**Hand-over note: drum and pallet gantry**

I visited a builder of filling lines for chemical and battery-material plants. They need a floor-standing gantry manipulator that picks filled drums off the floor and sets them on pallets. Later it must move pallets with another tool. Two people with a drum truck do the job now, in fine abrasive powder. They want about 12 machines a year, each erected by their own fitters.

**Load**
- 300 kg.
- 200-litre steel drums to ISO 15750: body 574 mm, rim 585 mm or closing ring 610 mm, height 880 mm.
- Pallets to EN 13698, 144 mm high.
- A pallet tool, also for 300 kg, must fit the same head later.

**Movement**
- The grip's centre covers at least 1.6 x 2.3 m, with 1.5 m of lift.
- At least 0.8 m/s across and 0.4 m/s up and down, loaded.
- The load turns at least a quarter turn either way.

**Space and erection**
- Floor area 5.5 x 6 m, free height 6 m. Nothing may hang from the roof.
- The slab may be drilled. It is up to 20 mm out of level.
- At most 4.5 t in all.
- It arrives in pieces of at most 6 m and 1 t, for a forklift.

**Surroundings and services**
- Powder settles everywhere. Guides and drives need protection, and electrical parts need IP54.
- 400 V three-phase and air at 0.6 MPa are on site.

**Safety**
- No load may fall or come loose if power or air fails, or a hose comes off.
- Running into the end of travel at full speed must do no damage.

**Service and cost**
- Motors, guides and gearboxes must be standard items that the plant can replace itself.
- It is a middle-priced machine: cost matters, but a stopped line costs the plant more.

---

## What has to move

Estimated masses: ram 260 kg, head 135 kg, carriage 300 kg, bridge with saddles and drives 800 kg. With 300 kg of load:

- The lift moves 695 kg, or 6.8 kN.
- Cross travel moves 995 kg.
- Long travel moves 1,795 kg. With the ram 1,550 mm off the middle of a 5,000 mm span, the nearer runway carries 400 + 995 x 4,050/5,000 = 1,206 kg.

## Why a gantry with a rigid ram

A pillar jib would need about 2.5 m of reach for the same area. Load and head alone would put 435 x 9.81 x 2.5 = 10.7 kN·m on one foundation. Four columns carry the weight almost straight down.

A rope hoist would be cheaper, but the drum would swing at every stop. A one-piece ram, 2,305 mm long, tops out at 5.40 m. That fits under 6 m, so a telescope with its extra guides isn't needed.

## One beam, with the ram beside it

Two beams with the ram between them would avoid twisting, but a second beam adds 430 kg and would use up the margin under 4.5 t. One closed tube, 177.8 x 279.4 x 12.7 mm, does the job:

- Sag: 9,760 x 5,000³ / (48 x 210,000 x 110·10⁶) = 1.1 mm.
- Twist: the ram hangs 350 mm from the beam's centre, so 3.4 kN·m gives 3.4·10⁶ / (2 x 44,000 x 12.7) = 3 MPa of shear. An open I-section would be far softer here.

Each runway is a 228.6 x 177.8 x 12.7 mm tube. It sags 1.2 mm under 12 kN at mid-span, even without its knee braces.

## Racks, and a motor at each end of the bridge

A ball screw of 40 mm diameter and 40 mm lead would turn at 1,200 rpm for 0.8 m/s, over some 3 m of free length, and would whirl. Racks don't care about length. The three straight axes share one pinion: module 4, 20 teeth, 251.3 mm a turn. One long-travel motor would skew the bridge under an off-centre load, so each runway has its own.

| Axis | Needed | Rated | Peak |
|---|---|---|---|
| Long travel, loaded side | 1,206 x 2 m/s² = 2.4 kN, for 0.5 s | 9.5 x 10 x 0.95 / 0.04 = 2.25 kN | 6.75 kN |
| Cross travel | 995 x 2 = 2.0 kN | 2.25 kN | 6.75 kN |
| Lift | 6.8 kN | 17.5 x 25 x 0.94 / 0.04 = 10.3 kN | 25.8 kN |
| Turning, drum and head | 25 kg·m² x 6.3 rad/s² = 158 N·m | 190 N·m | 570 N·m |

The lift reducer is rated at 700 N·m and sees 411 N·m. The head's reducer is rated at 270 N·m, and its motor's peak would put 570 N·m on it. The controller therefore holds that motor to 2.1 N·m: 2.1 x 100 x 0.8 = 168 N·m to speed a drum up, and 2.1 x 100 / 0.8 = 263 N·m on the gears as it slows. A 300 kg pallet of 1,000 x 1,200 mm has about 61 kg·m², or 74 with the head, and is turned at no more than 2 rad/s²: 148 N·m, before its tool is counted.

Size 35 rails guide all three main axes. On the bridge, 9.8 kN hanging 261 mm from the beam's side, over rails 180 mm apart, puts 3.6 kN on each of four blocks a rail.

## Holding on without power or air

A friction clamp at 0.2, with a factor of two, would squeeze a thin drum with 2,943 x 2 / 0.2 = 29 kN. Instead, four fingers put lips under the rim, so the drum hangs by form. A rotor and four links keep the jaws centred. Against a sideways push the cylinders give 4 x 1,050 x cos 45° = 2,970 N. Hitting a buffer asks for 300 x 10 = 3,000 N, so the spring-applied rod locks, 1,000 N each, are needed as well as useful. Without air the locks' 4 x 1,000 x cos 45° = 2,830 N falls short: for a factor of two each must hold 3,000 x 2 / (4 x cos 45°) = 2,120 N, perhaps on a larger cylinder, if one fits beside the head's posts.

The lift motor's brake holds 30 x 25 x 0.94 / 0.04 = 17.6 kN. As a second hold, a spring-applied bolt enters windows in the ram at 125 mm pitch.

## Stops

Switches trip 110 mm before the travel buffers and 60 mm before the lift's. If they fail, a long-travel buffer takes 603 J of motion and 6,750 x 0.05 = 338 J of thrust. With rotors and gears the estimate is 1,040 J, against 1,100 J.

The bridge then slows at 10 m/s² and pushes its runway with 12 kN. That puts about 6 x 1.7 / 0.65 / cos 30° = 18 kN in a knee brace, which is light work for a 114.3 mm tube of S355: 18,000 / 2,640 = 7 MPa.

## Keeping powder out

Bellows cover rails and racks on both travel axes. The ram's rails and rack stay open: bellows there would have to fold above and below the carriage. They are needed all the same, as are covers on the jaws' rails, where an open jaw's block leaves 2 mm at the end and no room for folds; what the ram's folds cost in lift or ram length has to be worked out. The ram's rails have capped screw holes and wipers on their blocks, and a felt wheel oils the rack. Circuit boards sit behind foam seals, and motors are IP65.

## Making twelve a year

Twelve machines don't pay for patterns or dies. Frame stock is sawn, or cut by laser or plasma, and most of it is welded. Weldments that carry guides or drives have their seats milled after stress relief.

| Pieces | Material | Process and what it asks |
|---|---|---|
| Columns, runways, bridge, braces, ties | S355 tube | sawn and welded; closed tubes need vents |
| Saddles, carriage, ram, flanges | S355 plate | laser, welded; bearing faces milled |
| Trays, troughs, housing, shroud | DC01, 1.9 mm | laser and folded; open sections |
| Head plates, valve box | aluminium 6061-T6 | routed or sawn, to save lifted mass |
| Jaw slides, links, stop blocks | C45 | sawn or laser-cut, drilled |
| Fingers | 42CrMo4 | turned in one chucking; curved lips are then milled, and pin holes reamed |
| Pinions | 16MnCr5 | hobbed, case-hardened, bore ground |

Motors, reducers, rails, racks, cylinders, chains and buffers are bought.

## Cables and hoses

Three closed chains carry the lines to bridge, carriage and ram. The first two bend on 115 mm for 14 mm cables, the ram's on 75 mm for 9 mm: at least eight diameters. Air and signals reach the jaws through the head reducer's hollow shaft.

## Putting it up and looking after it

1. Level the columns on their screws, which allow 0 to 30 mm under the plates, and anchor each before the forklift lets go, or it may tip.
2. Shim the ties and runways, push the runways to gauge, bolt the braces, then grout, and tighten the anchors fully once it has set.
3. Add saddles and bridge, then the carriage, then the ram, and fit each axis's drives before the next. Set the gear backlash.
4. Add head, chains and covers.

The bellows are taped on and peel off. A travel or lift motor comes off by four M10 screws and its hub's clamp screw, and a whole rack drive by the four M12 screws of its plate.

## Check against the brief

| Target | Verdict |
|---|---|
| 300 kg; drum sizes | Drives meet it; the rim rests come down to 0.79 m, below the 0.88 m of a drum on the floor; grip on a plain rim to be tested |
| 1.6 x 2.3 m, lift 1.5 m | Met across: 1.815 x 2.63 m between switches; the lift, now 1.73 m, to be worked out again with the ram's bellows |
| 0.8 and 0.4 m/s | Met: 1.0 and 0.5 m/s |
| Quarter turn | Met: 180° either way |
| 5.5 x 6 m, 6 m high | Met on the floor for the gantry: 4.90 x 5.44 m, with nothing hung from the roof; the cabinet's place is still to be settled with the buyer; the height, now 5.42 m with the upper buffer pressed, to be worked out again with the ram's bellows |
| 4.5 t | Not shown: 3.8 t design mass; a piece-by-piece estimate is nearer 4.1 t, and must be redone with ram brake, bellows, stronger locks and cabinet |
| Pieces to 6 m and 1 t | Met: dressed bridge 5.2 m, about 0.6 t |
| Floor 20 mm out | Met: 30 mm of adjustment |
| Guides and drives protected | Missed on the lift, whose rails and rack are open, and on the jaws' short rails |
| IP54 | To be tested |
| 400 V, 0.6 MPa | Motors and cylinders are chosen for them; the cabinet, with drives, safety relay and 24 V supply, isn't in the model yet |
| Power, air or hose fails | Missed if a buffer is hit without air, where the rod locks are too weak; else to be tested, with the lift motor's brake sized to hold, the bolt as second hold and the ram brake still to be added |
| Full speed into the stops | To be tested; 5% energy margin, on estimates: work it out again with the makers' inertias, ram brake and pallet tool, and fit larger buffers if it goes |
| Pallet tool | Seats provided; the tool is still to be designed |
| Standard wear parts | Met for motors, gearboxes and travel guides; the ram's guides are standard too, but bedded in epoxy, so changing them is to be tested |
| Middle price | Not costed; to be priced before release |

Weak spots, all still open:
- Under a plain 585 mm rim the lips catch only (585 − 574)/2 = 5.5 mm. Under a closing ring they catch 12 mm. A round lip of 64 mm would catch a plain rim that far only at its middle, and not at all 17 mm to either side. The lips are therefore milled to the drum's curve, which is 39 mm wide, and a pin keeps each finger from turning. The controller keeps the ram from rising unless all four jaws read either shut for the rim in use, with a ringed one 6 mm further out than a plain one, or fully open. A load test must prove the grip.
- If the brake fails, the ram can drop 125 mm, or more if the bolt misses a window, and the bolt then catches it without a cushion. A spring-applied brake on the ram itself must be added, able to stop its fall, and room for it found; it also holds the ram while the lift motor, brake and all, is off.
- With the right-hand buffer pressed home, the head passes 18 mm from the side tie, and 9 mm from the cable along it. Setting the runways can take 5 mm of that. A 1,200 mm pallet at the tie's height would strike it, reaching 600 mm where there are 538 mm. The right-hand stops must move left; 215 mm of travel is to spare. That makes at most 753 mm of room, and the corners of a turning 1,000 x 1,200 mm pallet reach 781 mm, so the controller must also bar turning beside the tie at its height.

Open points, none of them in the model below yet:
- Ram brake and stronger rod locks: no release without them.
- Right-hand stops moved, and the cabinet designed.
- Bellows on the ram and covers on the jaws' rails: no release either, as lift and height hang on the bellows.

design.py (build123d, millimetres) builds the pieces and their assembly, and ends with product, the parts list, where each made piece names the folder of its shop programs. Its other words: bodies: what moves as one, the first standing still; joins: how the copies of a body hold; joints: a tree, each at 0 in the pose drawn; stops: copies that meet at the end of a range; loops: pins that close a linkage; couples: gears, screws, belts and cables; cables: drawn only; order: each copy with the way it comes from, and how far; show: about six seconds of the product at work; stands: false if it is held, hung or bolted down; mounted: what a wall, door or bench holds; slings: cloth or cord fast to two bodies; carries: the load of its use; yearly: how many are made in a year; spec: the ratings, loads, sizes and flows of such a product; drives: what moves each axis; tools: tool points with their payload. Part 1 of 5:

FILE: design.py
"""Dust-protected gantry manipulator for pallets and drums: X, Y and Z on racks, a turning head, four rim jaws."""
import math
from collections import namedtuple

from build123d import *


X, Y, Z = Vector(1, 0, 0), Vector(0, 1, 0), Vector(0, 0, 1)
BOTH = (-1, 1)
ON_BASE, HANGING = (Align.CENTER, Align.CENTER, Align.MIN), (Align.CENTER, Align.CENTER, Align.MAX)
Tube = namedtuple("Tube", "w h wall r")

# ---- Stock
SHEET, BEND_R = 1.9, 2
T5, T6, T10, T13, T16, T19, T25, T32 = 4.76, 6.35, 9.53, 12.7, 15.88, 19.05, 25.4, 31.75
SEAT, LAND = 18.8, 3.3  # T25, milled where blocks, feet and flanges bear; a land that stays as rolled is the blocks' datum edge
SHIM_T = 3.04  # the nominal pack; thinner and thicker leaves level the runways and set the ties' length

X_RANGE = (-1550, 485)  # with the buffer pressed home the head disc is still 18 short of the right side tie
Y_RANGE = (-1450, 1400)
Z_RANGE = (-440, 1410)  # 1850 in all
C_RANGE = (-180, 180)
JAW_RANGE = (-15, 35)

# ---- Columns
SPAN, COLUMN_X, RUNWAY_TOP = 5000, 1785, 2940
COLUMN = Tube(228.6, 228.6, 9.525, 19.05)
STRUT = Tube(114.3, 114.3, 6.35, 12.7)  # outriggers, knee braces and side ties
RUNWAY = Tube(228.6, 177.8, 12.7, 19.05)
BASE_L, BASE_W, BASE_INNER, BASE_CORNER = 860, 440, 195, 20
ANCHOR_D, ANCHOR_X, ANCHOR_Y = 26, (-70, 290, 610), 175  # for M24 floor anchors
LEVEL_X, LEVEL_Y, LEVEL_L, GROUT = (-155, 540), 175, 50, 15  # the plates stand on their screws, 0 to 30 over the floor, until they are grouted
BASE_TOP = GROUT + T32
CAP_L, CAP_W, CAP_BOLT, CAP_PIN = 420, 380, (172, 158), (70, 162)
RUNWAY_PLAY, PLATE_PLAY = 5, 2  # each way: push screws set the runways to gauge, and braces and bridge are bolted where they then lie
CAP_TOP = RUNWAY_TOP - RUNWAY.h - T19 - SHIM_T
COLUMN_L = CAP_TOP - T32 - BASE_TOP
GUSSET_H, GUSSET_W, WIDE_GUSSET_W, GUSSET_NOSE = 235, 72, 92, 12
OUTRIGGER_LEAN, OUTRIGGER_X, OUTRIGGER_TIP, SAW_MITRE = 15, 414, 10, 60
OUTRIGGER_L = (OUTRIGGER_X - COLUMN.w / 2) / math.sin(math.radians(OUTRIGGER_LEAN))
OUTRIGGER_SAWN = OUTRIGGER_L - OUTRIGGER_TIP + STRUT.h / 2 * (math.tan(math.radians(90 - OUTRIGGER_LEAN)) - math.tan(math.radians(SAW_MITRE)))
BRACE_SLOPE, BRACE_X, BRACE_PLATE, BRACE_BOLT, BRACE_LIFT = 30, 515, (260, 190), (105, 75), 25
BRACE_RUN = COLUMN_X - COLUMN.w / 2 - 2 * T13 - BRACE_X
BRACE_L = BRACE_RUN / math.cos(math.radians(BRACE_SLOPE))
BRACE_TOP = RUNWAY_TOP - RUNWAY.h - 2 * T13
BRACE_PAD_Z = BRACE_TOP - BRACE_RUN * math.tan(math.radians(BRACE_SLOPE)) + BRACE_LIFT
TIE_Z, TIE_PLATE, TIE_BOLT = 2335, (140, 220), (43, 88)
TIE_L = SPAN - COLUMN.h - 4 * T13 - 2 * SHIM_T
VENT_D = 14  # columns, outriggers, braces and ties breathe while they are welded
LOOP_CLIP_Y, LOOP_CLIP_Z = 55, 2275  # the spare loop of cable hangs here
SUPPLY_PLATE, SUPPLY_Z, EARTH_AT = (170, 860), 1730, (-24, 0)  # behind the front right column
SUPPLY_BOX, SUPPLY_BOX_Z, SUPPLY_BOLT, SUPPLY_OUTLET_X, SUPPLY_FRAME = (160, 260, 130), 240, (60, 176), 58, 14
STOP_BOX, STOP_BOX_Z, STOP_BOLT = (72, 72, 64), -330, 60

# ---- Profile rail guides, size 35 on the axes and size 20 on the jaws (ISO 12090-1 faces)
Guide = namedtuple("Guide", "rail_w rail_h pitch screw sink sink_depth height block_w block_l body_l bolt thread_depth")
GUIDE = Guide(34, 29, 80, 8, 14, 12, 55, 70, 112, 80, (25, 25), 12)
JAW_GUIDE = Guide(20, 17.5, 60, 5, 9.5, 8.5, 30, 44, 92, 65, (25, 16), 6)
X_RAIL_L, Y_RAIL_L, Z_RAIL_L, JAW_RAIL_L = 2800, 4000, 2290, 160
RAIL_END_L, RAIL_CAP_H = 400, 3.5  # butted to each end of the bridge's rails, for the bellows to run on
STRIP_BAR, STRIP_T, RACK_STRIP_W, RAIL_STRIP_W, RAIL_MARGIN = 14.287, 9.3, 38.1, 44.45, 2  # flat bar with 5 of stock, milled true on its welded beam
GROOVE_PLAY = 0.2  # the ram's rails and blocks are aligned in grooves, whose play is then filled with steel-filled epoxy to take the side load
# The weldments are straightened and stress-relieved before their seats are milled and drilled; runways, bridge and ram go on the portal mill

# ---- Rack drive, the same on X, Y and Z. In its frame x runs along the rack, y toward it, z away from the seat
MODULE, PRESSURE_ANGLE, BACKLASH, ROOT_FILLET, PINION_TEETH, FELT_TEETH = 4, 20, 0.2, 1.6, 20, 16
PITCH, PINION_R, FELT_R = math.pi * MODULE, MODULE * PINION_TEETH / 2, MODULE * FELT_TEETH / 2
RACK_FACE, RACK_BACK, RACK_BOLT, X_RACK, LONG_RACK, Z_RACK = 40, 36, 22, 190, 260, 170
X_RACK_START, Y_RACK_START, Z_RACK_START = -132 * PITCH, -128 * PITCH, -117 * PITCH
RACK_STRIP_Y = RACK_BACK - RACK_STRIP_W / 2
RAIL_OFFSET = -84
FELT_AT, FELT_W, FELT_AXLE = (8 * PITCH, PINION_R - FELT_R), 32, 20
DRIVE_PLATE_X, DRIVE_PLATE_W, DRIVE_PLATE_CORNER, DRIVE_BOLT = (-95, 125), 192, 8, 80
SETTING_D = 15  # the plate slides 1.5 each way on its M12 screws to set the backlash; it and its seat are bare where they meet
PIN_D, PIN_Y, PIN_SLOT, SET_SCREW_L, SET_SCREW_Z = 16, 67, (20, 18), 20, 9  # a pin in a slot takes the tooth force, and a set screw on it holds the mesh
DRIVE_FACE = GUIDE.height + SEAT + T25
OPENING_R = (46, 39)  # pinion and felt wheel pass through the plate that carries them
PINION_LIFT, PINION_L, HUB_D, RECESS_D, RECESS_DEPTH, LEAD_IN = 1, 74, 60, 50, 14, 1
SPLINES, SHAFT_D, SPLINE_D, SPLINE_W, SPLINE_R = 8, 36, 42, 7, 0.4  # ISO 14, 8 x 36 x 42: 60 MPa on its flanks at the lift's peak torque
HUB_FILLET, RECESS_FILLET = 1, 0.8
END_SCREW, WASHER_D, WASHER_T, WASHER_SINK = (16, 40), 48, 12, 33.6  # DIN 332 DS centre thread
SPIGOT_D, SPIGOT_H, SPIGOT_PLAY, REDUCER_BOLTS = 100, 10, 0.04, 130
NECK_D, NECK_H, REDUCER_D, REDUCER_H, SECOND_STAGE = 150, 70, 168, 198, 60
JOURNAL_D, TAPER_BEARING, TAPER_BEARING_Z = 50, (90, 20), (4, 46)
RING_D, SUN_D, CARRIER_Z, PLANET_Z, PLANET_W = 117, 13, 88, 104, 40
ADAPTER_D, ADAPTER_H, COUPLING_D = 190, 48, 50
SLIT, SLIT_Z, CLAMP_AT, ACCESS_D = 1.5, 14, (20, 5, 27), 12
BEVEL_Z, BEVEL_BOX, BEVEL_NECK, BEVEL_R = 260, 140, 130, 52
X_RATIO, Y_RATIO, Z_RATIO, C_RATIO = 10, 10, 25, 100

# ---- Servomotors: flange, spigot and bolt circle as IEC 60072
Servo = namedtuple("Servo", "flange corner block core stack shaft shaft_l spigot bolts screw socket")
TRAVEL_MOTOR = Servo(200, 35, 77, 145, 90, 28, 50, 130, 165, 10, 20)
LIFT_MOTOR = TRAVEL_MOTOR._replace(stack=170)
HEAD_MOTOR = Servo(80, 6, 16, 76, 60, 19, 35, 70, 90, 6, 12)
STATOR_Z, MOTOR_ENDS, MOTOR_WALL, MOTOR_BEARING_W, BRAKE_L, COVER_H, SOCKET_H, SOCKET_DEPTH = 32, 95, 6, 14, 38, 20, 12, 10
MOTOR_KEYS = {19: (6, 2.5, 25), 28: (8, 3, 40)}  # DIN 6885 A on the head and lift motors' shafts: wide, proud, long
RIB_REACH, RIB_PAD, RIB_W, RIB_AT = 97, 58, 8, 41
PLUG, SMALL_PLUG = (40, 96, 36), (20, 44, 20)  # barrel across and long, its height over the socket

# ---- Stops and switches
STOP_BLOCK, STOP_BLOCK_BOLT, BUFFER_Z = (63.5, 88.9, 50.8), (18, 30.5), 27
RAM_STOP, RAM_STOP_BOLT, RAM_STOP_BOSS, RAM_BUFFER_Z = (STOP_BLOCK[0], 92, 60.325), (18, 33.5), 35, 30  # its ears, beside the boss, are as high as a stop block
Absorber = namedtuple("Absorber", "m nose nut rod button")
BUFFER, RAM_BUFFER = Absorber(36, 22, (44, 8), 12, (25, 14)), Absorber(45, 42, (57, 9.5), 14, (35, 14))
BUFFER_STROKE, SHORT_STROKE = 50, 25  # the short one stops the ram on its way up, where its weight helps
BUFFER_L = BUFFER.nose + BUFFER_STROKE + BUFFER.button[1]
RAM_BUFFER_L, SHORT_BUFFER_L = [RAM_BUFFER.nose + stroke + RAM_BUFFER.button[1] for stroke in (BUFFER_STROKE, SHORT_STROKE)]
SWITCH, FLAT_SWITCH = (30, 16, 15), (30, 16, 9)
SWITCH_LEAD, Z_SWITCH_LEAD = 110, 60  # from a switch to its buffer; at peak force X stops from full speed in 80, and Y in 90
FLAG, FLAG_PAD, SENSING_GAP = (40, 48), 20, 3
APRON_BOLT, APRON_THREAD, APRON_PLAY = (-32, 0, 32), 24, 0.5  # ends and skirts are one welded apron, screwed under saddle or carriage

# ---- Runways and saddles
RUNWAY_L, X_PINION_Y, X_RAIL_X, X_STOP_Y = 3990, 14, -315, 2
BELLOWS_H, BELLOWS_GAP, BELLOWS_WALL, PLEAT_DEPTH, PLEAT_PITCH = 77, 3, 1.5, 18, 33
X_BELLOWS_W = 224
SADDLE_X, X_BLOCKS = (-97, 533), (-13, 101, 336, 450)
FLAG_X = (220, SADDLE_X[1] - FLAG[0] / 2)  # one for each switch
SKIRT_H = STRIP_T + GUIDE.height - BELLOWS_GAP
SADDLE_TOP = RUNWAY_TOP + STRIP_T + GUIDE.height + SEAT
SENSOR_RAIL, SENSOR_RAIL_X, SENSOR_RAIL_Z, SENSOR_BOLT = (520, 12.7), (-1330, 1160), -43, 200
X_SWITCH_X = [x + end + s * (FLAG[0] / 2 - SWITCH_LEAD) for s, x, end in zip(BOTH, FLAG_X, X_RANGE)]
LEAD_PLUG_X, RUNWAY_VENT_X, RUNWAY_VENT_Z, RUNWAY_VENT_D = (-1405, 1315), (-1395, 1380), (-90, -110), 6
LEAD_CLIP_X, LEAD_CLIP_Z, SPLITTER_AT = (-209, 252), -112, (32, -84)
LEAD_CLIP, SPLITTER = (84, 22, 12), (14, 36, 14)

# ---- Bridge
BRIDGE = Tube(177.8, 279.4, 12.7, 19.05)
BRIDGE_X, BRIDGE_L = 305, 5110
BRIDGE_Z = SADDLE_TOP + SEAT + BRIDGE.h / 2
BRIDGE_TOP, BRIDGE_SIDE = BRIDGE_Z + BRIDGE.h / 2, BRIDGE_X + BRIDGE.w / 2
FOOT, FOOT_BOLT = (314, 200), (125, 75)
SHOULDER, SHOULDER_CORNER, SHOULDER_Y = (66, 188), 18, 45
Y_RAIL_Z, Y_PINION = 90, (400, -330)
Y_STRIP_L = Y_RAIL_L / 2 + RAIL_END_L  # each seat is two butted strips, milled as one
Y_BELLOWS_W, Y_BELLOWS_END = 272, Y_STRIP_L + 2
RACK_COVER = (218, 26, -45)  # the bellows run on over the rack: their top over the bridge's middle, their front and back from its side
SLIDER_T, SLIDER_FOOT, SLIDER_PLAY = 1, 18, 0.5
Y_SWITCH_X, Y_FLAG_Y = 371, -15
Y_SWITCH_Y = [Y_FLAG_Y + end + s * (FLAG[0] / 2 - SWITCH_LEAD) for s, end in zip(BOTH, Y_RANGE)]
BRIDGE_PORT, BRIDGE_PORT_Z = (80, 12.6), -20  # hole and its bushing's bore: the far motor's cable goes through the bridge with its plug on
HOUSING_H, HOUSING_BOLT, HOUSING_SPACER = 280, (62, 110), 40
HOUSING_DEPTH = T10 + HOUSING_SPACER + SHEET
HOOD_W, HOOD_H, HOOD_CORNER, HOOD_L, HOOD_BASE, HOOD_LAP = 150, 90, 36, 74, HOUSING_H + 1 - BRIDGE.h, 8
FOAM_T, SEAL_W, SEAL_GAP = 6, 5, 3.5  # the housing squeezes its foam by 30%
GLAND_M, FINE_PITCH, GLAND_AT = 16, 1.5, {"trunk": (0, 32), "Y switches": (-40, 52), "Z switches": (-12, 62), "lock": (30, 52)}  # across, and over the bridge
BOARD, BOARD_CORNER, BOARD_T, BOARD_BOLT, BOARD_SPACER = (110, 60), 3, 1.6, (50, 25), 10
BOARD_INPUTS, BOARD_PITCH, BOARD_ROW, BOARD_VALVE_X = 8, 11, 19, 32

# ---- Energy chains, closed against dust. They bend on 8 diameters of their thickest cable, and each line has a lane between dividers
LINES = {"X front": 12, "bridge signals": 8, "X rear": 12, "Y": 12, "Z": 14, "Z switches": 5, "lock": 5, "C": 9, "head signals": 8, "air": 8, "earth": 6}
LANE_GAP, DIVIDER_T = 3.2, 1.8


def lanes(*names):
    """Each line's place across its chain."""
    edges = [sum(LINES[n] + LANE_GAP for n in names[:k]) for k in range(len(names) + 1)]
    return {n: edges[k] + LINES[n] / 2 - (edges[-1] - LANE_GAP) / 2 for k, n in enumerate(names)}


X_LANES = lanes("X front", "bridge signals", "X rear", "Y", "Z", "C", "head signals", "air", "earth")
Y_LANES = lanes("earth", "air", "head signals", "C", "Z switches", "Z", "Y", "lock")
Z_LANES = lanes("C", "head signals", "air", "earth")
Chain = namedtuple("Chain", "w r fixed moving lanes")
CHAIN_H, CHAIN_WALL, CHAIN_RIB, CHAIN_PITCH = 44, 2, 2, 30
CLIP_T, CLIP_TONGUE, CLIP_GRIP, CLIP_BOLT = 3, 35, 45, (-20, 18)
TRAY_L, TRAY_W, TRAY_BACK, TRAY_LIP, TRAY_X, TRAY_Z, TRAY_BOLT, TRAY_BOLT_Z = 1148, 148, 80, 36, (-1150, 0, 1150), 2792, (-500, 0, 500), 62
X_CHAIN, X_CHAIN_AT = Chain(126, 115, 615, 880, X_LANES), (-205, (RUNWAY.w + TRAY_W - SPAN) / 2)
Y_CHAIN, Y_CHAIN_AT = Chain(100, 115, 835, 785, Y_LANES), (264, -105)
Z_CHAIN, Z_CHAIN_TOP = Chain(74, 75, 936, 1036, Z_LANES), 3500
X_CHAIN_Z = TRAY_Z + SHEET + CLIP_T + CHAIN_H / 2
Y_CHAIN_Z = BRIDGE_TOP + SHEET + CLIP_T + CHAIN_H / 2
TROUGH_L, TROUGH_W, TROUGH_WALL, TROUGH_H, TROUGH_LIP, TROUGH_Y, TROUGH_BOLT = 1040, 114, 36, 56, 44, (-1566, -522, 522, 1566), 397
X_ARM, Y_ARM_W, RISER_H = (70, 142), 90, 110
X_ARM_Z = X_CHAIN_Z + 2 * X_CHAIN.r + CHAIN_H / 2 + CLIP_T
BRIDGE_PORT_Y = -X_CHAIN_AT[1] - X_LANES["X rear"]
BRIDGE_STUDS = ((X_CHAIN_AT[1] + X_LANES["earth"], -20), (-2240, 60))  # earth in and out: along the bridge, and over its middle
CARRIAGE_STUDS, RAM_STUD_Z = ((20, -Y_LANES["earth"]), (20, -136)), 3860  # on the chain's arm, and on the ram's right wall

RAM_X, RAM_Y, RAM_W, RAM_D = 655, 150, 235, 200
CARRIAGE_X = BRIDGE_SIDE + STRIP_T + GUIDE.height
CARRIAGE_Y, CARRIAGE_STEP, Y_BLOCKS = (-480, 460), -140, (-100, 20, 255, 375)
DECK_Z = BRIDGE_TOP + STRIP_T + GUIDE.height
CARRIAGE_TOP = Y_CHAIN_Z + 2 * Y_CHAIN.r + CHAIN_H / 2 + CLIP_T
DECK_X, DECK_W = (-123, 160), 220
Z_PINION_X, Z_PINION_Z, Z_BLOCK = RAM_X + 30, 3312, 116
CHEEK_H, FRONT_CHEEK_X, REAR_CHEEK_X = 364, 730, 790
CHEEK_GROOVE, CHEEK_SEAT, CHEEK_SEAT_R = 4.6, (150, -135), 25  # the drive's or the lock's seat is milled from the free edge to here
CHEEK_BACK = T25 - CHEEK_GROOVE
CHEEK_FOOT, CHEEK_FOOT_T, CHEEK_BOLT_X, CHEEK_BOLT_Y = (-15, 130), 16, 130, (45, 105)  # across, from the blocks' seat
HEEL = CARRIAGE_X + SEAT + CHEEK_FOOT_T - Z_PINION_X
RIB, RIB_Z = (160, 105), 170
LOCK_FLANGE, LOCK_BODY, LOCK_NOSE, LOCK_BOLT, LOCK_PIN, LOCK_GAP = (70, 10), (56, 110), 40, 26, 25, 4
FRAME_X, FRAME_Z, FRAME_BAR, FRAME_SILL, FRAME_BOLT_X = 560, (3495, 3905), 30, 48, (20, 70)
Z_ARM_H = 90

# ---- Ram
RAM_FOOT, RAM_L, RAM_INSET = 1677, 2305, 6
RAM_SIDE, RAM_INNER = RAM_W / 2 - RAM_INSET, RAM_D / 2 - STRIP_T - T10
WINDOW, WINDOW_X, WINDOW_Z, WINDOW_PITCH, WINDOW_COUNT = (80, 52), 25, 110, 125, 17
Z_RAIL_X, Z_RAIL_Z = Z_PINION_X + RAIL_OFFSET - RAM_X, RAM_L - Z_RAIL_L / 2
LOCK_AT = (Z_PINION_Z - RAM_FOOT - WINDOW_Z - 12 * WINDOW_PITCH, RAM_X + WINDOW_X - Z_PINION_X)  # on the front cheek, facing a window
LOW_DOG_Z = 45  # over the ram's foot
LUG_Z = RAM_FOOT + LOW_DOG_Z + STOP_BLOCK[0] + SHORT_BUFFER_L + Z_RANGE[1]
HIGH_DOG_Z = LUG_Z + STOP_BLOCK[0] + RAM_BUFFER_L - Z_RANGE[0] - RAM_FOOT
Z_SWITCH_Z = [LUG_Z + s * (STOP_BLOCK[0] / 2 + reach + Z_SWITCH_LEAD) for s, reach in zip(BOTH, (SHORT_BUFFER_L, RAM_BUFFER_L))]
Z_SWITCH_Y = RAM_Y - 37  # beside the buffers, where the blocks' front ears pass
STANDOFF, STANDOFF_L = Tube(47.625, 76.2, 6.35, 12.7), 84
Z_CHAIN_X = RAM_X + RAM_SIDE + STANDOFF.w + CLIP_T + CHAIN_H / 2 + 2 * Z_CHAIN.r
Z_CHAIN_END = Z_CHAIN_TOP - Z_CHAIN.fixed + Z_CHAIN.moving
RAM_PORT, RAM_PORT_Z = (60, 36), Z_CHAIN_END + 78
FLANGE, FLANGE_WINDOW, FLANGE_BOLT_X, FLANGE_BOLT_Y, FLANGE_DOWEL = (326, 296), (200, 156), 140, (62, 125), 125
SHROUD_H, SHROUD_TOP, SHROUD_BOLT_Y = 156, 11, (22, 90)
SHROUD_CAP, SHROUD_CAP_AT = (70, 90, 22), (76, 47)  # hole, across and proud; the reducer's oil plugs are reached through the hole
FLAT_CAP_H = 8  # the left cap passes the carriage plate as the upper stop's buffer gives

# ---- Head
TURNTABLE_H, TURNTABLE_D, TURNTABLE_FLANGE_T, TURNTABLE_OUT, TURNTABLE_BORE = 134, 250, 22, 180, 36
TURNTABLE_BOLTS, TURNTABLE_SPIGOT, TURNTABLE_BEARING, HEAD_MOTOR_X, HEAD_PINION_D = 140, (80, 6), (220, 22), -59, 28
HEAD_TOP = RAM_FOOT - SEAT - TURNTABLE_H
TOP_PLATE, TOP_PLATE_R = (520, 380), 12
POST_D, POST_L, POST_AT, POST_THREAD = 38.1, 202, (235, 150), 30
DISC_D, DISC_TOP = 1040, HEAD_TOP - T32 - POST_L
BOX, BOX_H = Tube(241.3, 241.3, 9.525, 12.7), POST_L - 4  # the top plate squeezes the foam on it by a third
BOX_BOLT, PORT_D, HOSE_D, LEAD_D, HOSE_Z, LEAD_Z, SENSOR_LEAD_Y, RIM_LEAD_Y = ((BOX.w - BOX.wall) / 2, 60), 12, 6, 4, 122, 100, 78, 48
EXHAUST_Z, SILENCER = 40, (20, 34)  # the valve's exhaust is piped out through the left wall
HAND_HOLE_D, HATCH_D, HATCH_BOLTS, O_RING, GROOVE = 150, 192, 178, (160, 3), (4, 2.3)  # in the rear wall; ISO 3601, squeezed 23%
MEMBRANE_D, MEMBRANE_T, MEMBRANE_HOLE, MEMBRANE_HOLE_AT, MEMBRANE_SLIT = 110, 3, 7.6, (4, 7), 0.2
PAN_L, PAN_W, PAN_H, PAN_FLANGE, PAN_BOLT = 400, 150, 80, 26, (176, 89)
PAN_NOTCH = (304, 34)  # the jaws' links pass here
REST, REST_X, REST_BOLT = (69.85, 50.8, 92), 318, 15  # leaves 32 over the lips, for a rim or a closing ring
TOOL_LUG, TOOL_LUG_X, TOOL_LUG_BOLT = (106, 38.1), 425, 35  # seats for a pallet tool
DRUM_D, DRUM_RIM_D, DRUM_H, PALLET_H = 574, 585, 880, 144  # 200-litre drum, ISO 15750, on the floor or on an EN 13698 pallet
TOOL_Z = DISC_TOP - T25 - REST[2]
REST_LEAD = (DRUM_RIM_D / 2, -(REST[1] + SWITCH[2]) / 2)
FINGER_D, FINGER_L, LIP_D, LIP_H, LIP_CHAMFER, FINGER_SPIGOT, FINGER_SINK = 40, 85, 76, 10, 3, (25, 4), 22
LIP_REACH = 32  # from the finger's middle to the drum; the lip is turned wider, and milled to the drum's curve
FINGER_PIN, FINGER_PIN_X, FINGER_PIN_OUT = (4, 16), 16, 7  # keeps the curve turned to the drum
JAW_R, JAW_ANGLES = DRUM_D / 2 + LIP_REACH, (45, 135, 225, 315)
JAW_RAIL_R, SLIDE_X, SLIDE_W, DRIVER_X, DRIVER_L, DRIVER_W, DRIVER_BOLT = 322, (-76, 146), 50.8, 123.5, 44.45, 31.75, 12
ROTOR_R, ROTOR_HUB, LINK_L, LINK_W, LINK_AT = 60, 64, 247, 26, 62  # a rotor under the disc ties the four jaws, so they centre the drum and hold it together
ROTOR_BUSH, LINK_BUSH, END_FLOAT = (20, 23, 15), (12, 14, 8), 0.2  # ISO 3547: bore, outside, long
PIVOT_L, CRANK_PIN_L, COUPLING_L = 20, 10, 45  # the shoulder screws' shanks
LINK_R = JAW_R - LINK_AT
ROTOR_TURN = math.degrees(math.acos((ROTOR_R ** 2 + LINK_R ** 2 - LINK_L ** 2) / (2 * ROTOR_R * LINK_R)))
CYLINDER_R, CYLINDER_L, CYLINDER_W, CYLINDER_BORE, ROD_D, PISTON_L, CYLINDER_BOLT, CYLINDER_PORT = 255, 130, 65, 50, 16, 30, (52, 24), 50
ROD_LOCK = (56, 40)  # across and long
ROD_Z = JAW_GUIDE.height + T25 + CYLINDER_W / 2  # over the slide
DRIVER_H, DRIVER_PLAY = ROD_Z + 16, 3
VALVE, VALVE_BOLT, VALVE_PORT_X, VALVE_PORT_Y, HEAD_BOARD_X = (70, 160, 70), 90, 18, (40, 62), 73


# ---- Holes. A row is a set of like holes; each piece's rows stand here once, for the model, the screws and the shop.
Row = namedtuple("Row", "kind size depth points along")
CLEARANCE = {3: 3.4, 4: 4.5, 5: 5.5, 6: 6.6, 8: 9, 10: 11, 12: 13.5, 16: 17.5, 20: 22}
DOWEL_D, DOWEL_TIGHT, DOWEL_SLIDING, DOWEL_L = 12, 11.98, 12.02, 36  # ISO 2338: pressed into one piece, and the other slips over it
DOWEL_SLOT = (14, 12.05)  # the second dowel of a pair stands in a slot that points to the first
PIN_TIGHT, PIN_SLIDING = PIN_D - 0.02, PIN_D + 0.02
COUNTERBORE = {4: (8, 5), 5: (10, 8.5), 8: (15, 9), 10: (18, 11), 12: (20, 13)}
WASHERS = {12: (30, 13, 6), 16: (30, 17, 3), 20: (50, 21, 6)}  # DIN 7349, ISO 7089 and DIN 6340, over the oversize holes
THREAD_PITCH = {3: 0.5, 4: 0.7, 5: 0.8, 6: 1, 8: 1.25, 10: 1.5, 12: 1.75, 16: 2, 20: 2.5}


def row(kind, size, depth, points, along=-Z):
    """kind: "drilled" or "reamed" to size; "clear", "sunk" (counterbored), "tapped" (through) or "blind" (tapped) for a screw of that size;
    "fine" is tapped through with the fine thread of a gland or a buffer."""
    return Row(kind, size, depth, [Vector(p) for p in points], along)


def corners(x, y, z=0, about=(0, 0)):
    return [(about[0] + i * x, about[1] + j * y, z) for i in BOTH for j in BOTH]


def circle(d, count, z=0, start=45, about=(0, 0)):
    return [(about[0] + d / 2 * math.cos(a := math.radians(start + 360 * k / count)), about[1] + d / 2 * math.sin(a), z) for k in range(count)]


def rail_stations(length, guide=GUIDE):
    count = round(length / guide.pitch)
    return [(k - (count - 1) / 2) * guide.pitch for k in range(count)]


def rack_stations(teeth):
    return [(k + 0.5) * 10 * PITCH for k in range(teeth // 10)]


def on_jaws(points):
    return [Vector(p).rotate(Axis.Z, angle) for angle in JAW_ANGLES for p in points]


def drive_seat(depth):
    return [row("tapped", 12, depth, corners(DRIVE_BOLT, DRIVE_BOLT, SEAT)), row("reamed", PIN_TIGHT, depth, [(0, PIN_Y, SEAT)])]


STOP_REACH = BUFFER_L + STOP_BLOCK[0] / 2
X_STOPS = [SADDLE_X[k] + X_RANGE[k] + s * STOP_REACH for k, s in enumerate(BOTH)]
Y_STOPS = [CARRIAGE_Y[k] + Y_RANGE[k] + s * STOP_REACH for k, s in enumerate(BOTH)]
CAP_PINS = [(s * CAP_PIN[0], s * CAP_PIN[1]) for s in BOTH]
TRAY_CLIP = [(X_CHAIN_AT[0] - CLIP_BOLT[0], X_CHAIN_AT[1] + SPAN / 2 - RUNWAY.w / 2 + s * CLIP_BOLT[1], SHEET) for s in BOTH]

BASE_HOLES = [row("tapped", 20, T32, [(x, s * LEVEL_Y, T32) for x in LEVEL_X for s in BOTH]),
              row("drilled", ANCHOR_D, T32, [(x, s * ANCHOR_Y, T32) for x in ANCHOR_X for s in BOTH]),
              row("drilled", VENT_D, T32, [(0, 0, T32), (OUTRIGGER_X, 0, T32)])]
COLUMN_HOLES = [row("tapped", 4, COLUMN.wall, [(-COLUMN.w / 2, LOOP_CLIP_Y, LOOP_CLIP_Z - BASE_TOP)], X),
                row("tapped", 16, COLUMN.wall, [(-COLUMN.w / 2, y, BRACE_PAD_Z - BASE_TOP + z) for z, y, _ in corners(*BRACE_BOLT)], X),
                *[row("tapped", 12, COLUMN.wall, [(x, -s * COLUMN.h / 2, TIE_Z - BASE_TOP + z) for x, z, _ in corners(*TIE_BOLT)], s * Y) for s in BOTH]]
CAP_HOLES = [row("tapped", 20, T32, corners(*CAP_BOLT, T32)), row("reamed", PIN_TIGHT, T32, [(*p, T32) for p in CAP_PINS])]
CAP_SHIM_HOLES = [row("clear", 20, SHIM_T, corners(*CAP_BOLT, SHIM_T)), row("clear", PIN_D, SHIM_T, [(*p, SHIM_T) for p in CAP_PINS])]
RUNWAY_FOOT_HOLES = [row("drilled", 20 + 2 * RUNWAY_PLAY, T19, corners(*CAP_BOLT, T19)), row("drilled", PIN_D + 2 * RUNWAY_PLAY, T19, [(*p, T19) for p in CAP_PINS]),
                     *[row("tapped", 10, CAP_W / 2 - CAP_PIN[1] - PIN_D / 2 - RUNWAY_PLAY + 1, [(s * CAP_PIN[0], s * CAP_W / 2, T19 / 2)], -s * Y) for s in BOTH]]
BRACE_PAD_HOLES = [row("tapped", 16, T13, corners(*BRACE_BOLT, T13))]
BRACE_PLATE_HOLES = [row("drilled", 16 + 2 * PLATE_PLAY, T13, corners(*BRACE_BOLT, T13)), row("drilled", VENT_D, T13, [(0, 0, T13)])]
TIE_PAD_HOLES = [row("tapped", 12, T13, corners(*TIE_BOLT, T13))]
TIE_PLATE_HOLES = [row("clear", 12, T13, corners(*TIE_BOLT, T13)), row("drilled", VENT_D, T13, [(0, 0, T13)])]
TIE_SHIM_HOLES = [row("clear", 12, SHIM_T, corners(*TIE_BOLT, SHIM_T))]
SUPPLY_PLATE_HOLES = [row("tapped", 5, T10, corners(*SUPPLY_BOLT, T10, (0, SUPPLY_BOX_Z)) + [(0, STOP_BOX_Z + s * STOP_BOLT, T10) for s in BOTH]),
                      row("tapped", 8, T10, [(*EARTH_AT, T10)])]
RUNWAY_HOLES = [
    row("tapped", 8, RUNWAY.wall, [(X_RAIL_X + x, X_PINION_Y + RAIL_OFFSET, 0) for x in rail_stations(X_RAIL_L)]
        + [(X_RACK_START + x, X_PINION_Y + PINION_R + RACK_BOLT, 0) for x in rack_stations(X_RACK)]),
    row("tapped", 12, RUNWAY.wall, [p for x in X_STOPS for p in corners(*STOP_BLOCK_BOLT, 0, (x, X_STOP_Y))]),
    row("drilled", RUNWAY_VENT_D, RUNWAY.wall, [(x, -RUNWAY.w / 2, z) for x in RUNWAY_VENT_X for z in RUNWAY_VENT_Z], Y),
    row("tapped", 16, RUNWAY.wall, [p for s in BOTH for p in corners(*BRACE_BOLT, -RUNWAY.h, (s * BRACE_X, 0))], Z),
    row("tapped", 4, RUNWAY.wall, [(x + s * SENSOR_BOLT, -RUNWAY.w / 2, SENSOR_RAIL_Z) for x in SENSOR_RAIL_X for s in BOTH]
        + [(x, -RUNWAY.w / 2, LEAD_CLIP_Z) for x in LEAD_CLIP_X] + [(SPLITTER_AT[0], -RUNWAY.w / 2, SPLITTER_AT[1])], Y),
    row("tapped", 5, RUNWAY.wall, [(x + b, RUNWAY.w / 2, TRAY_Z + TRAY_BOLT_Z - RUNWAY_TOP) for x in TRAY_X for b in TRAY_BOLT], -Y)]
SENSOR_RAIL_HOLES = [row("clear", 4, T6, [(s * SENSOR_BOLT, 0, T6) for s in BOTH]),
                     row("tapped", 4, T6, [(x - at_x, 0, T6) for xs in (X_SWITCH_X, LEAD_PLUG_X) for x, at_x in zip(xs, SENSOR_RAIL_X)])]
X_RAIL_STRIP_HOLES, Y_RAIL_STRIP_HOLES, Z_RAIL_STRIP_HOLES = [
    [row("tapped", 8, STRIP_T, [(x, 0, STRIP_T) for x in rail_stations(length)])] for length in (X_RAIL_L, Y_STRIP_L, Z_RAIL_L)]
X_RACK_STRIP_HOLES, RACK_STRIP_HOLES, Z_RACK_STRIP_HOLES = [
    [row("tapped", 8, STRIP_T, [(x, RACK_BOLT - RACK_STRIP_Y, STRIP_T) for x in rack_stations(teeth)])] for teeth in (X_RACK, LONG_RACK // 2, Z_RACK)]
STOP_BLOCK_HOLES = [row("sunk", 12, STOP_BLOCK[2], corners(*STOP_BLOCK_BOLT, STOP_BLOCK[2])), row("fine", BUFFER.m, STOP_BLOCK[0], [(STOP_BLOCK[0] / 2, 0, BUFFER_Z)], -X)]
RAM_STOP_HOLES = [row("sunk", 12, STOP_BLOCK[2], corners(*RAM_STOP_BOLT, STOP_BLOCK[2])), row("fine", RAM_BUFFER.m, RAM_STOP[0], [(RAM_STOP[0] / 2, 0, RAM_BUFFER_Z)], -X)]
TRAY_HOLES = [row("clear", 5, SHEET, [(x, SHEET, TRAY_BOLT_Z) for x in TRAY_BOLT], -Y), row("clear", 5, SHEET, TRAY_CLIP)]
TROUGH_HOLES = [row("clear", 5, SHEET, corners(TROUGH_BOLT, CLIP_BOLT[1], SHEET))]
SADDLE_HOLES = [row("sunk", 8, SEAT, [p for x in X_BLOCKS for p in corners(*GUIDE.bolt, SEAT, (x, RAIL_OFFSET))]),
                row("sunk", 10, SEAT, [(x - s * T25 / 2, y - X_PINION_Y, SEAT) for s, x in zip(BOTH, SADDLE_X) for y in APRON_BOLT]), *drive_seat(SEAT + LAND),
                row("tapped", 16, SEAT + LAND, corners(*FOOT_BOLT, SEAT, (BRIDGE_X, -X_PINION_Y))),
                row("reamed", DOWEL_TIGHT, SEAT + LAND, [(BRIDGE_X + s * FOOT_BOLT[0], -X_PINION_Y, SEAT) for s in BOTH])]
SADDLE_END_HOLES = [row("blind", 10, APRON_THREAD, [(x - X_PINION_Y, 0, T25 / 2) for x in APRON_BOLT], -Y)]
X_ARM_HOLES = [row("tapped", 5, T10, [(-CLIP_BOLT[0], y, T10) for _, y, _ in TRAY_CLIP])]
DRIVE_PLATE_HOLES = [row("drilled", SETTING_D, T25, corners(DRIVE_BOLT, DRIVE_BOLT, T25)), row("sunk", 10, T25, circle(REDUCER_BOLTS, 4), Z),
                     row("tapped", 10, T25, [(*FELT_AT, T25)]),
                     row("tapped", 10, DRIVE_PLATE_W / 2 - PIN_Y - PIN_D / 2, [(0, DRIVE_PLATE_W / 2, SET_SCREW_Z)], -Y)]
BRIDGE_HOLES = [
    row("tapped", 8, BRIDGE.wall, [(BRIDGE.w / 2, y, s * Y_RAIL_Z) for s in BOTH for y in rail_stations(2 * Y_STRIP_L)], -X),
    row("tapped", 12, BRIDGE.wall, [(BRIDGE.w / 2, y, z) for stop in Y_STOPS for y, z, _ in corners(*STOP_BLOCK_BOLT, about=(stop, 0))], -X),
    row("tapped", 8, BRIDGE.wall, [(-BRIDGE.w / 2, y, z) for y, z in BRIDGE_STUDS], X),
    row("tapped", 8, BRIDGE.wall, [(Y_PINION[0] - PINION_R - RACK_BOLT - BRIDGE_X, Y_PINION[1] + Y_RACK_START + y, BRIDGE.h / 2) for y in rack_stations(LONG_RACK)]),
    row("tapped", 5, BRIDGE.wall, [p for y in TROUGH_Y for p in corners(CLIP_BOLT[1], TROUGH_BOLT, BRIDGE.h / 2, (Y_CHAIN_AT[0] - BRIDGE_X, y))]),
    row("tapped", 4, BRIDGE.wall, [(Y_SWITCH_X - BRIDGE_X, y, -BRIDGE.h / 2) for y in Y_SWITCH_Y], Z),
    row("drilled", BRIDGE_PORT[0], BRIDGE.wall, [(-BRIDGE.w / 2, s * BRIDGE_PORT_Y, BRIDGE_PORT_Z) for s in BOTH], X)]
BRIDGE_FOOT_HOLES = [row("drilled", 16 + 2 * PLATE_PLAY, SEAT, corners(*FOOT_BOLT, SEAT)), row("reamed", DOWEL_SLIDING, SEAT, [(s * FOOT_BOLT[0], 0, SEAT) for s in BOTH])]
BOARD_PLATE_HOLES = [row("tapped", 5, T10, corners(*HOUSING_BOLT, T10)), row("tapped", 3, T10, corners(*BOARD_BOLT, T10)),
                     row("fine", GLAND_M, T10, [(x, BRIDGE.h / 2 + z, 0) for x, z in GLAND_AT.values()], Z)]
HOUSING_HOLES = [row("clear", 5, SHEET, [(x, -HOUSING_DEPTH, z) for x, z, _ in corners(*HOUSING_BOLT)], Y)]
CHEEK_FOOT_HOLES = [row("clear", 16, CHEEK_FOOT_T, [(s * CHEEK_BOLT_X, y, CHEEK_FOOT_T) for s in BOTH for y in CHEEK_BOLT_Y]),
                    row("reamed", DOWEL_SLIDING, CHEEK_FOOT_T, [(s * CHEEK_BOLT_X, sum(CHEEK_BOLT_Y) / 2, CHEEK_FOOT_T) for s in BOTH])]
UNDER_FEET = [[(RAM_Y + s * (RAM_D / 2 + GUIDE.height + p.Y), Z_PINION_Z - BRIDGE_Z + p.X, SEAT) for s in sides for p in r.points] for r, sides in zip(CHEEK_FOOT_HOLES, (BOTH, (1,)))]
CARRIAGE_HOLES = [row("sunk", 8, SEAT, [p for y in Y_BLOCKS for s in BOTH for p in corners(*GUIDE.bolt, SEAT, (y, s * Y_RAIL_Z))]),
                  *[row("sunk", 10, face, [(y - s * T25 / 2, z, face) for z in APRON_BOLT]) for s, y, face in zip(BOTH, CARRIAGE_Y, (SEAT + LAND, SEAT))],
                  row("tapped", 4, SEAT + LAND, [(Z_SWITCH_Y, z - BRIDGE_Z, SEAT) for z in Z_SWITCH_Z]),
                  row("tapped", 12, SEAT + LAND, corners(*STOP_BLOCK_BOLT[::-1], SEAT, (RAM_Y, LUG_Z - BRIDGE_Z))),
                  row("tapped", 16, SEAT + LAND, UNDER_FEET[0]), row("reamed", DOWEL_TIGHT, SEAT + LAND, UNDER_FEET[1])]
CARRIAGE_END_HOLES = [row("blind", 10, APRON_THREAD, [(CARRIAGE_X - BRIDGE_SIDE, z, T25 / 2) for z in APRON_BOLT], -X)]
DECK_HOLES = drive_seat(SEAT)
Z_BLOCK_SEATS = row("sunk", 8, SEAT, [p for s in BOTH for p in corners(*GUIDE.bolt, SEAT, (s * Z_BLOCK, RAIL_OFFSET))])
FRONT_CHEEK_HOLES = [Z_BLOCK_SEATS, row("tapped", 8, SEAT + CHEEK_GROOVE, corners(LOCK_BOLT, LOCK_BOLT, SEAT, LOCK_AT)),
                     row("tapped", 10, CHEEK_BACK, [(Z_PINION_Z - FRAME_Z[0] - FRAME_SILL / 2, FRAME_X + x - Z_PINION_X, CHEEK_BACK) for x in FRAME_BOLT_X])]
REAR_CHEEK_HOLES = [Z_BLOCK_SEATS, *drive_seat(SEAT + CHEEK_GROOVE)]
ARM_HOLES = [row("tapped", 5, T10, [(CLIP_BOLT[0], s * CLIP_BOLT[1], T10) for s in BOTH])]
CARRIAGE_ARM_HOLES = [*ARM_HOLES, row("tapped", 8, T10, [(*p, T10) for p in CARRIAGE_STUDS])]
FRAME_HOLES = [row("clear", 10, T13, [(x, FRAME_SILL / 2, T13) for x in FRAME_BOLT_X])]
RAM_FRONT_HOLES = [row("tapped", 8, T10, [(Z_RAIL_X, Z_RAIL_Z + z, T10) for z in rail_stations(Z_RAIL_L)])]
RAM_BACK_HOLES = [row("tapped", 8, T10, [(-Z_RAIL_X, Z_RAIL_Z + z, T10) for z in rail_stations(Z_RAIL_L)]
                      + [(RAM_X - Z_PINION_X - PINION_R - RACK_BOLT, Z_PINION_Z + Z_RACK_START - RAM_FOOT + z, T10) for z in rack_stations(Z_RACK)])]
RAM_LEFT_HOLES = [row("tapped", 12, T13, [p for z in (LOW_DOG_Z, HIGH_DOG_Z) for p in corners(*RAM_STOP_BOLT[::-1], T13, (0, z))])]
RAM_RIGHT_HOLES = [row("tapped", 8, T10, [(Z_LANES["earth"], RAM_STUD_Z - RAM_FOOT, T10)])]
STANDOFF_HOLES = [row("tapped", 5, STANDOFF.wall, [(STANDOFF.w / 2, s * CLIP_BOLT[1], -CLIP_BOLT[0]) for s in BOTH], -X)]
FLANGE_HOLES = [row("clear", 12, SEAT, [p for y in FLANGE_BOLT_Y for p in corners(FLANGE_BOLT_X, y, SEAT)]),
                row("reamed", DOWEL_SLIDING, SEAT, [(0, s * FLANGE_DOWEL, SEAT) for s in BOTH]),
                *[row("blind", 5, 10, [(-s * FLANGE[0] / 2, j * y, SEAT / 2) for y in SHROUD_BOLT_Y for j in BOTH], s * X) for s in BOTH]]
SHROUD_HOLES = [row("clear", 5, SHEET, [(-s * (FLANGE[0] / 2 + SHEET), -y, SHROUD_H - SHROUD_TOP - SEAT / 2) for y in SHROUD_BOLT_Y], s * X) for s in BOTH]
SHROUD_PORT = row("drilled", SHROUD_CAP[0], SHEET, [(FLANGE[0] / 2 + SHEET, -SHROUD_CAP_AT[0], SHROUD_CAP_AT[1])], -X)
TOP_PLATE_HOLES = [row("clear", 10, T32, circle(TURNTABLE_BOLTS, 8, start=22.5), Z), row("clear", 12, T32, corners(*POST_AT, T32))]
POST_HOLES = [row("blind", 12, POST_THREAD, [(0, 0, POST_L)]), row("blind", 12, POST_THREAD, [(0, 0, 0)], Z)]
HATCH = Plane((0, BOX.h / 2, BOX_H / 2), x_dir=X, z_dir=Y)
HATCH_HOLES = [row("clear", 5, T5, circle(HATCH_BOLTS, 8, T5, 22.5))]
HOSE_PORTS = [row("drilled", PORT_D, BOX.wall, [(s * BOX.w / 2, j * y, HOSE_Z) for y in VALVE_PORT_Y for j in BOTH], -s * X) for s in BOTH]
LEAD_PORTS = [row("drilled", PORT_D, BOX.wall, [(s * BOX.w / 2, y, LEAD_Z) for y in (-SENSOR_LEAD_Y, SENSOR_LEAD_Y, -s * RIM_LEAD_Y)], -s * X) for s in BOTH]
EXHAUST_PORT = row("fine", GLAND_M, BOX.wall, [(-BOX.w / 2, 0, EXHAUST_Z)], X)
BOX_HOLES = [row("tapped", 5, BOX.wall, [HATCH.from_local_coords(p) for p in circle(HATCH_BOLTS, 8, 0, 22.5)], -Y), row("blind", 5, 12, corners(*BOX_BOLT), Z),
             *HOSE_PORTS, *LEAD_PORTS, EXHAUST_PORT]
PAN_HOLES = [row("clear", 5, SHEET, corners(*PAN_BOLT, -SHEET), Z)]
DISC_HOLES = [
    row("clear", 12, T25, corners(*POST_AT), Z),
    row("clear", 5, T25, corners(*BOX_BOLT), Z),
    row("clear", 8, T25, [(s * REST_X + i * REST_BOLT, 0, T25) for s in BOTH for i in BOTH]),
    row("clear", 12, T25, [(s * TOOL_LUG_X + i * TOOL_LUG_BOLT, 0, T25) for s in BOTH for i in BOTH]),
    row("drilled", 12, T25, [(s * REST_LEAD[0], s * REST_LEAD[1], T25) for s in BOTH]),
    row("tapped", 16, T25, [(0, 0, 0)], Z),
    row("blind", 6, 15, on_jaws(corners(*CYLINDER_BOLT, T25, (CYLINDER_R, 0)))),
    row("blind", 5, 13, [(0, s * VALVE_BOLT, T25) for s in BOTH]),
    row("blind", 3, 8, corners(*BOARD_BOLT[::-1], T25, (HEAD_BOARD_X, 0))),
    row("blind", 5, 13, on_jaws([(JAW_RAIL_R + u, 0, 0) for u in rail_stations(JAW_RAIL_L, JAW_GUIDE)]) + corners(*PAN_BOLT), Z)]
REST_HOLES = [row("blind", 8, 22, [(s * REST_BOLT, 0, REST[2]) for s in BOTH]),
              row("blind", 4, 8, [(DRUM_RIM_D / 2 - REST_X, -REST[1] / 2, SWITCH[0] / 2 + 2)], Y)]
TOOL_LUG_HOLES = [row("tapped", 12, T19, [(s * TOOL_LUG_BOLT, 0, T19) for s in BOTH]), row("tapped", 16, T19, [(0, 0, T19)])]
SLIDE_HOLES = [row("sunk", 5, T19, corners(*JAW_GUIDE.bolt, T19)), row("clear", 8, T19, [(DRIVER_X + s * DRIVER_BOLT, 0, T19) for s in BOTH]),
               row("tapped", 12, T19, [(0, 0, T19)]), row("reamed", DOWEL_TIGHT, T19, [(-LINK_AT, 0, T19)]),
               row("reamed", FINGER_PIN[0] - 0.02, T19, [(FINGER_PIN_X, 0, T19)])]
FINGER_HOLES = [row("reamed", FINGER_PIN[0] + 0.02, FINGER_PIN_OUT, [(FINGER_PIN_X, 0, 0)], Z)]
DRIVER_HOLES = [row("blind", 8, 18, [(s * DRIVER_BOLT, 0, 0) for s in BOTH], Z),
                row("clear", LINK_BUSH[0], DRIVER_L, [(DRIVER_L / 2, 0, ROD_Z)], -X)]  # the rod floats on a shoulder screw, and takes no side load
ROTOR_HOLES = [row("reamed", ROTOR_BUSH[1], T19, [(0, 0, T19)]), row("tapped", 10, T19, circle(2 * ROTOR_R, 4, start=0), Z)]
LINK_HOLES = [row("reamed", LINK_BUSH[1], T10, [(x, 0, T10) for x in (0, LINK_L)])]
BOARD_HOLES = [row("clear", 3, BOARD_T, corners(*BOARD_BOLT, BOARD_T))]
CLIP_HOLES = [row("clear", 5, CLIP_T, [(CLIP_BOLT[0], s * CLIP_BOLT[1], -CHAIN_H / 2) for s in BOTH])]


def mouths(r):
    return [Plane(p, z_dir=-r.along).location for p in r.points]


def pilot_depth(r):
    """A blind thread's core hole runs three pitches past it."""
    return r.depth + 3 * THREAD_PITCH[r.size]


def drill(rows):
    """Cuts the rows into the part that is being built."""
    for r in rows:
        with Locations(*mouths(r)):
            if r.kind == "sunk":
                CounterBoreHole(CLEARANCE[r.size] / 2, COUNTERBORE[r.size][0] / 2, COUNTERBORE[r.size][1], r.depth + 1)
            elif r.kind == "blind":
                Hole(r.size / 2, r.depth)
                Hole((r.size - THREAD_PITCH[r.size]) / 2, pilot_depth(r))
            else:
                Hole((CLEARANCE[r.size] if r.kind == "clear" else r.size) / 2, r.depth + 1)


# ---- Sections of the folded pieces, as the middle line of the sheet
HALF = SHEET / 2
TRAY_SECTION = [(HALF, TRAY_BACK), (HALF, HALF), (TRAY_W - HALF, HALF), (TRAY_W - HALF, TRAY_LIP)]
TROUGH_SECTION = [(-TROUGH_W / 2 + HALF, TROUGH_WALL), (-TROUGH_W / 2 + HALF, HALF), (TROUGH_W / 2 - HALF, HALF),
                  (TROUGH_W / 2 - HALF, TROUGH_H - HALF), (TROUGH_W / 2 + TROUGH_LIP, TROUGH_H - HALF)]
HOOD_SECTION = [(-BRIDGE.w / 2, HALF), (-HOOD_W / 2, HALF), (-HOOD_W / 2, HOOD_H - HOOD_CORNER), (HOOD_CORNER - HOOD_W / 2, HOOD_H),
                (HOOD_W / 2, HOOD_H), (HOOD_W / 2, HALF), (BRIDGE.w / 2, HALF)]
PAN_SECTION = [(-PAN_W / 2 - PAN_FLANGE, -HALF), (-PAN_W / 2, -HALF), (-PAN_W / 2, HALF - PAN_H),
               (PAN_W / 2, HALF - PAN_H), (PAN_W / 2, -HALF), (PAN_W / 2 + PAN_FLANGE, -HALF)]

def channel(width, depth, seam=0):
    return [(HALF - width / 2, -seam), (HALF - width / 2, HALF - depth), (width / 2 - HALF, HALF - depth), (width / 2 - HALF, -seam)]


HOUSING_SECTION = channel(BRIDGE.w, HOUSING_DEPTH)
SHROUD_SECTION = channel(FLANGE[0] + 2 * SHEET, FLANGE[1] / 2 + SHEET + 2, 0.5)


# ---- Sketches that several pieces share
def tube_section(tube):
    with BuildSketch() as section:
        RectangleRounded(tube.w, tube.h, tube.r)
        RectangleRounded(tube.w - 2 * tube.wall, tube.h - 2 * tube.wall, tube.r - tube.wall, mode=Mode.SUBTRACT)
    return section.sketch


def outline(*points):
    with BuildSketch() as shape:
        with BuildLine():
            Polyline(*points, close=True)
        make_face()
    return shape.sketch


def oblong(x0, x1, y0, y1, r=0):
    with BuildSketch() as shape:
        with Locations(((x0 + x1) / 2, (y0 + y1) / 2)):
            RectangleRounded(x1 - x0, y1 - y0, r) if r else Rectangle(x1 - x0, y1 - y0)
    return shape.sketch


def centred(w, h, r=0):
    return oblong(-w / 2, w / 2, -h / 2, h / 2, r)


def sheet_along(edge):
    sides = [[edge @ t + (edge % t).cross(Z) * s * HALF for t in (0, 0.5, 1)] for s in BOTH]
    with BuildSketch() as shape:
        with BuildLine():
            for a, b, c in sides:
                Line(a, c) if edge.geom_type == GeomType.LINE else ThreePointArc(a, b, c)
            for k in (0, 2):
                Line(sides[0][k], sides[1][k])
        make_face()
    return shape.sketch


def folded(section):
    """The sheet along a section's middle line, with its bend radii."""
    with BuildLine() as middle:
        FilletPolyline(*section, radius=BEND_R + HALF)
    with BuildSketch() as shape:
        for edge in middle.edges():
            add(sheet_along(edge))
    return shape.sketch


def drive_opening():
    with BuildSketch() as shape:
        Circle(OPENING_R[0])
        with Locations(FELT_AT):
            Circle(OPENING_R[1])
        add(oblong(0, FELT_AT[0], -20, 28))
    return shape.sketch


def dowel_slot(pair):
    first, second = pair.points
    with BuildSketch() as shape:
        with Locations((second.X, second.Y)):
            SlotOverall(*DOWEL_SLOT, rotation=(second - first).get_angle(X))
    return shape.sketch


def spline(play):
    """ISO 14, centred on its inner diameter; the play comes off the shaft."""
    with BuildSketch() as shape:
        Circle((SHAFT_D - play) / 2)
        for k in range(SPLINES // 2):
            RectangleRounded(SPLINE_D - 20 * play, SPLINE_W - play, SPLINE_R, rotation=360 * k / SPLINES)
    return shape.sketch


def involute_wheel(teeth, backlash):
    pitch_r = MODULE * teeth / 2
    base_r, root_r, tip_r = pitch_r * math.cos(math.radians(PRESSURE_ANGLE)), pitch_r - 1.25 * MODULE, pitch_r + MODULE
    involute = lambda r: math.tan(a := math.acos(base_r / r)) - a
    half = lambda r: (PITCH / 2 - backlash) / (2 * pitch_r) + involute(pitch_r) - involute(max(r, base_r))
    polar = lambda r, a: (r * math.cos(a), r * math.sin(a))
    radii = [base_r + (tip_r - base_r) * (k / 5) ** 1.5 for k in range(6)]
    root = [(base_r - (base_r - root_r) * math.sin(t), half(base_r) + ROOT_FILLET / root_r * (1 - math.cos(t))) for t in (k * math.pi / 8 for k in range(5))]
    with BuildSketch() as wheel:
        with BuildLine():
            for k in range(teeth):
                middle, step = 2 * math.pi * k / teeth, 2 * math.pi / teeth
                for s in BOTH:
                    Spline([polar(r, middle + s * a) for r, a in root])
                    Spline([polar(r, middle + s * half(r)) for r in radii])
                ThreePointArc(*[polar(tip_r, middle + s * half(tip_r)) for s in (-1, 0, 1)])
                ThreePointArc(*[polar(root_r, middle + a) for a in (root[-1][1], step / 2, step - root[-1][1])])
        make_face()
    return wheel.sketch


def plate(shape, thickness, holes=()):
    with BuildPart() as part:
        extrude(shape, amount=thickness, dir=Z)
        drill(holes)
    return part.part


def stepped(shape, low, high, steps, holes=()):
    """A plate or bar from low to high, with its seats milled: each step is a sketch, and the two levels between which it is cut away."""
    with BuildPart() as part:
        extrude(Pos(0, 0, low) * shape, amount=high - low, dir=Z)
        for seat, z0, z1 in steps:
            extrude(Pos(0, 0, z0) * seat, amount=z1 - z0, dir=Z, mode=Mode.SUBTRACT)
        drill(holes)
    return part.part


def turned(*profile):
    """A body of revolution about z, from its (radius, z) corners."""
    with BuildPart() as part:
        revolve(Plane.XZ * outline(*profile), Axis.Z)
    return part.part


def ring(outer, inner, z0, z1):
    return turned((inner / 2, z0), (outer / 2, z0), (outer / 2, z1), (inner / 2, z1))


def mitre(x, bevel, keep):
    """Cuts the part that is being built through x, leaning by bevel."""
    split(bisect_by=Plane((x, 0, 0), z_dir=Vector(1, 0, -math.tan(math.radians(bevel)))), keep=keep)


# ---- Columns, braces and ties
def make_base_plate():
    with BuildPart() as part:
        with BuildSketch() as shape:
            add(oblong(-BASE_INNER, BASE_L - BASE_INNER, -BASE_W / 2, BASE_W / 2))
            chamfer(shape.vertices(), BASE_CORNER)
        extrude(amount=T32)
        drill(BASE_HOLES)
    return part.part


def make_column():
    with BuildPart() as part:
        extrude(tube_section(COLUMN), amount=COLUMN_L)
        drill(COLUMN_HOLES)
    return part.part


def make_outrigger():
    with BuildPart() as part:
        extrude(Plane.YZ.offset(-STRUT.h) * tube_section(STRUT), amount=OUTRIGGER_L + 4 * STRUT.h)
        mitre(0, -OUTRIGGER_LEAN, Keep.TOP)
        mitre(OUTRIGGER_SAWN, SAW_MITRE, Keep.BOTTOM)
        mitre(OUTRIGGER_L, 90 - OUTRIGGER_LEAN, Keep.BOTTOM)
    return part.part


def gusset(width):
    return plate(outline((0, 0), (width, 0), (width, 2 * GUSSET_NOSE), (GUSSET_NOSE, GUSSET_H), (0, GUSSET_H)), T16)


def make_gusset():
    return gusset(GUSSET_W)


def make_wide_gusset():
    return gusset(WIDE_GUSSET_W)


def make_cap_plate():
    return plate(centred(CAP_L, CAP_W, 8), T32, CAP_HOLES)


def make_cap_shim():
    return plate(centred(CAP_L, CAP_W, 8), SHIM_T, CAP_SHIM_HOLES)


def make_brace_pad():
    return plate(centred(*BRACE_PLATE, 6), T13, BRACE_PAD_HOLES)


def make_brace_plate():
    return plate(centred(*BRACE_PLATE, 6), T13, BRACE_PLATE_HOLES)


def make_knee_brace():
    with BuildPart() as part:
        extrude(Plane.YZ.offset(-STRUT.h) * tube_section(STRUT), amount=BRACE_L + 2 * STRUT.h)
        mitre(0, 90 - BRACE_SLOPE, Keep.TOP)
        mitre(BRACE_L, -BRACE_SLOPE, Keep.BOTTOM)
    return part.part


def make_side_tie():
    with BuildPart() as part:
        extrude(tube_section(STRUT), amount=TIE_L)
    return part.part


def make_tie_pad():
    return plate(centred(*TIE_PLATE, 6), T13, TIE_PAD_HOLES)


def make_tie_plate():
    return plate(centred(*TIE_PLATE, 6), T13, TIE_PLATE_HOLES)


def make_tie_shim():
    return plate(centred(*TIE_PLATE, 6), SHIM_T, TIE_SHIM_HOLES)


def make_supply_plate():
    return plate(centred(*SUPPLY_PLATE, 6), T10, SUPPLY_PLATE_HOLES)


# ---- Runways
def make_runway():
    with BuildPart() as part:
        extrude(Plane.YZ * Pos(0, -RUNWAY.h / 2) * tube_section(RUNWAY), amount=RUNWAY_L / 2, both=True)
        drill(RUNWAY_HOLES)
    return part.part


def make_runway_foot():
    return plate(centred(CAP_L, CAP_W, 8), T19, RUNWAY_FOOT_HOLES)


def make_runway_cap():
    """Closes the tube, and stands up to take the bellows."""
    return plate(oblong(-RUNWAY.w / 2, RUNWAY.w / 2, 2 - RUNWAY.h, BELLOWS_H + 1, 3), T5)


OPEN_SEAT = (-GUIDE.rail_w / 2 - RAIL_MARGIN, GUIDE.rail_w / 2)
STRIP_EDGES = (OPEN_SEAT[0], OPEN_SEAT[0] + RAIL_STRIP_W)
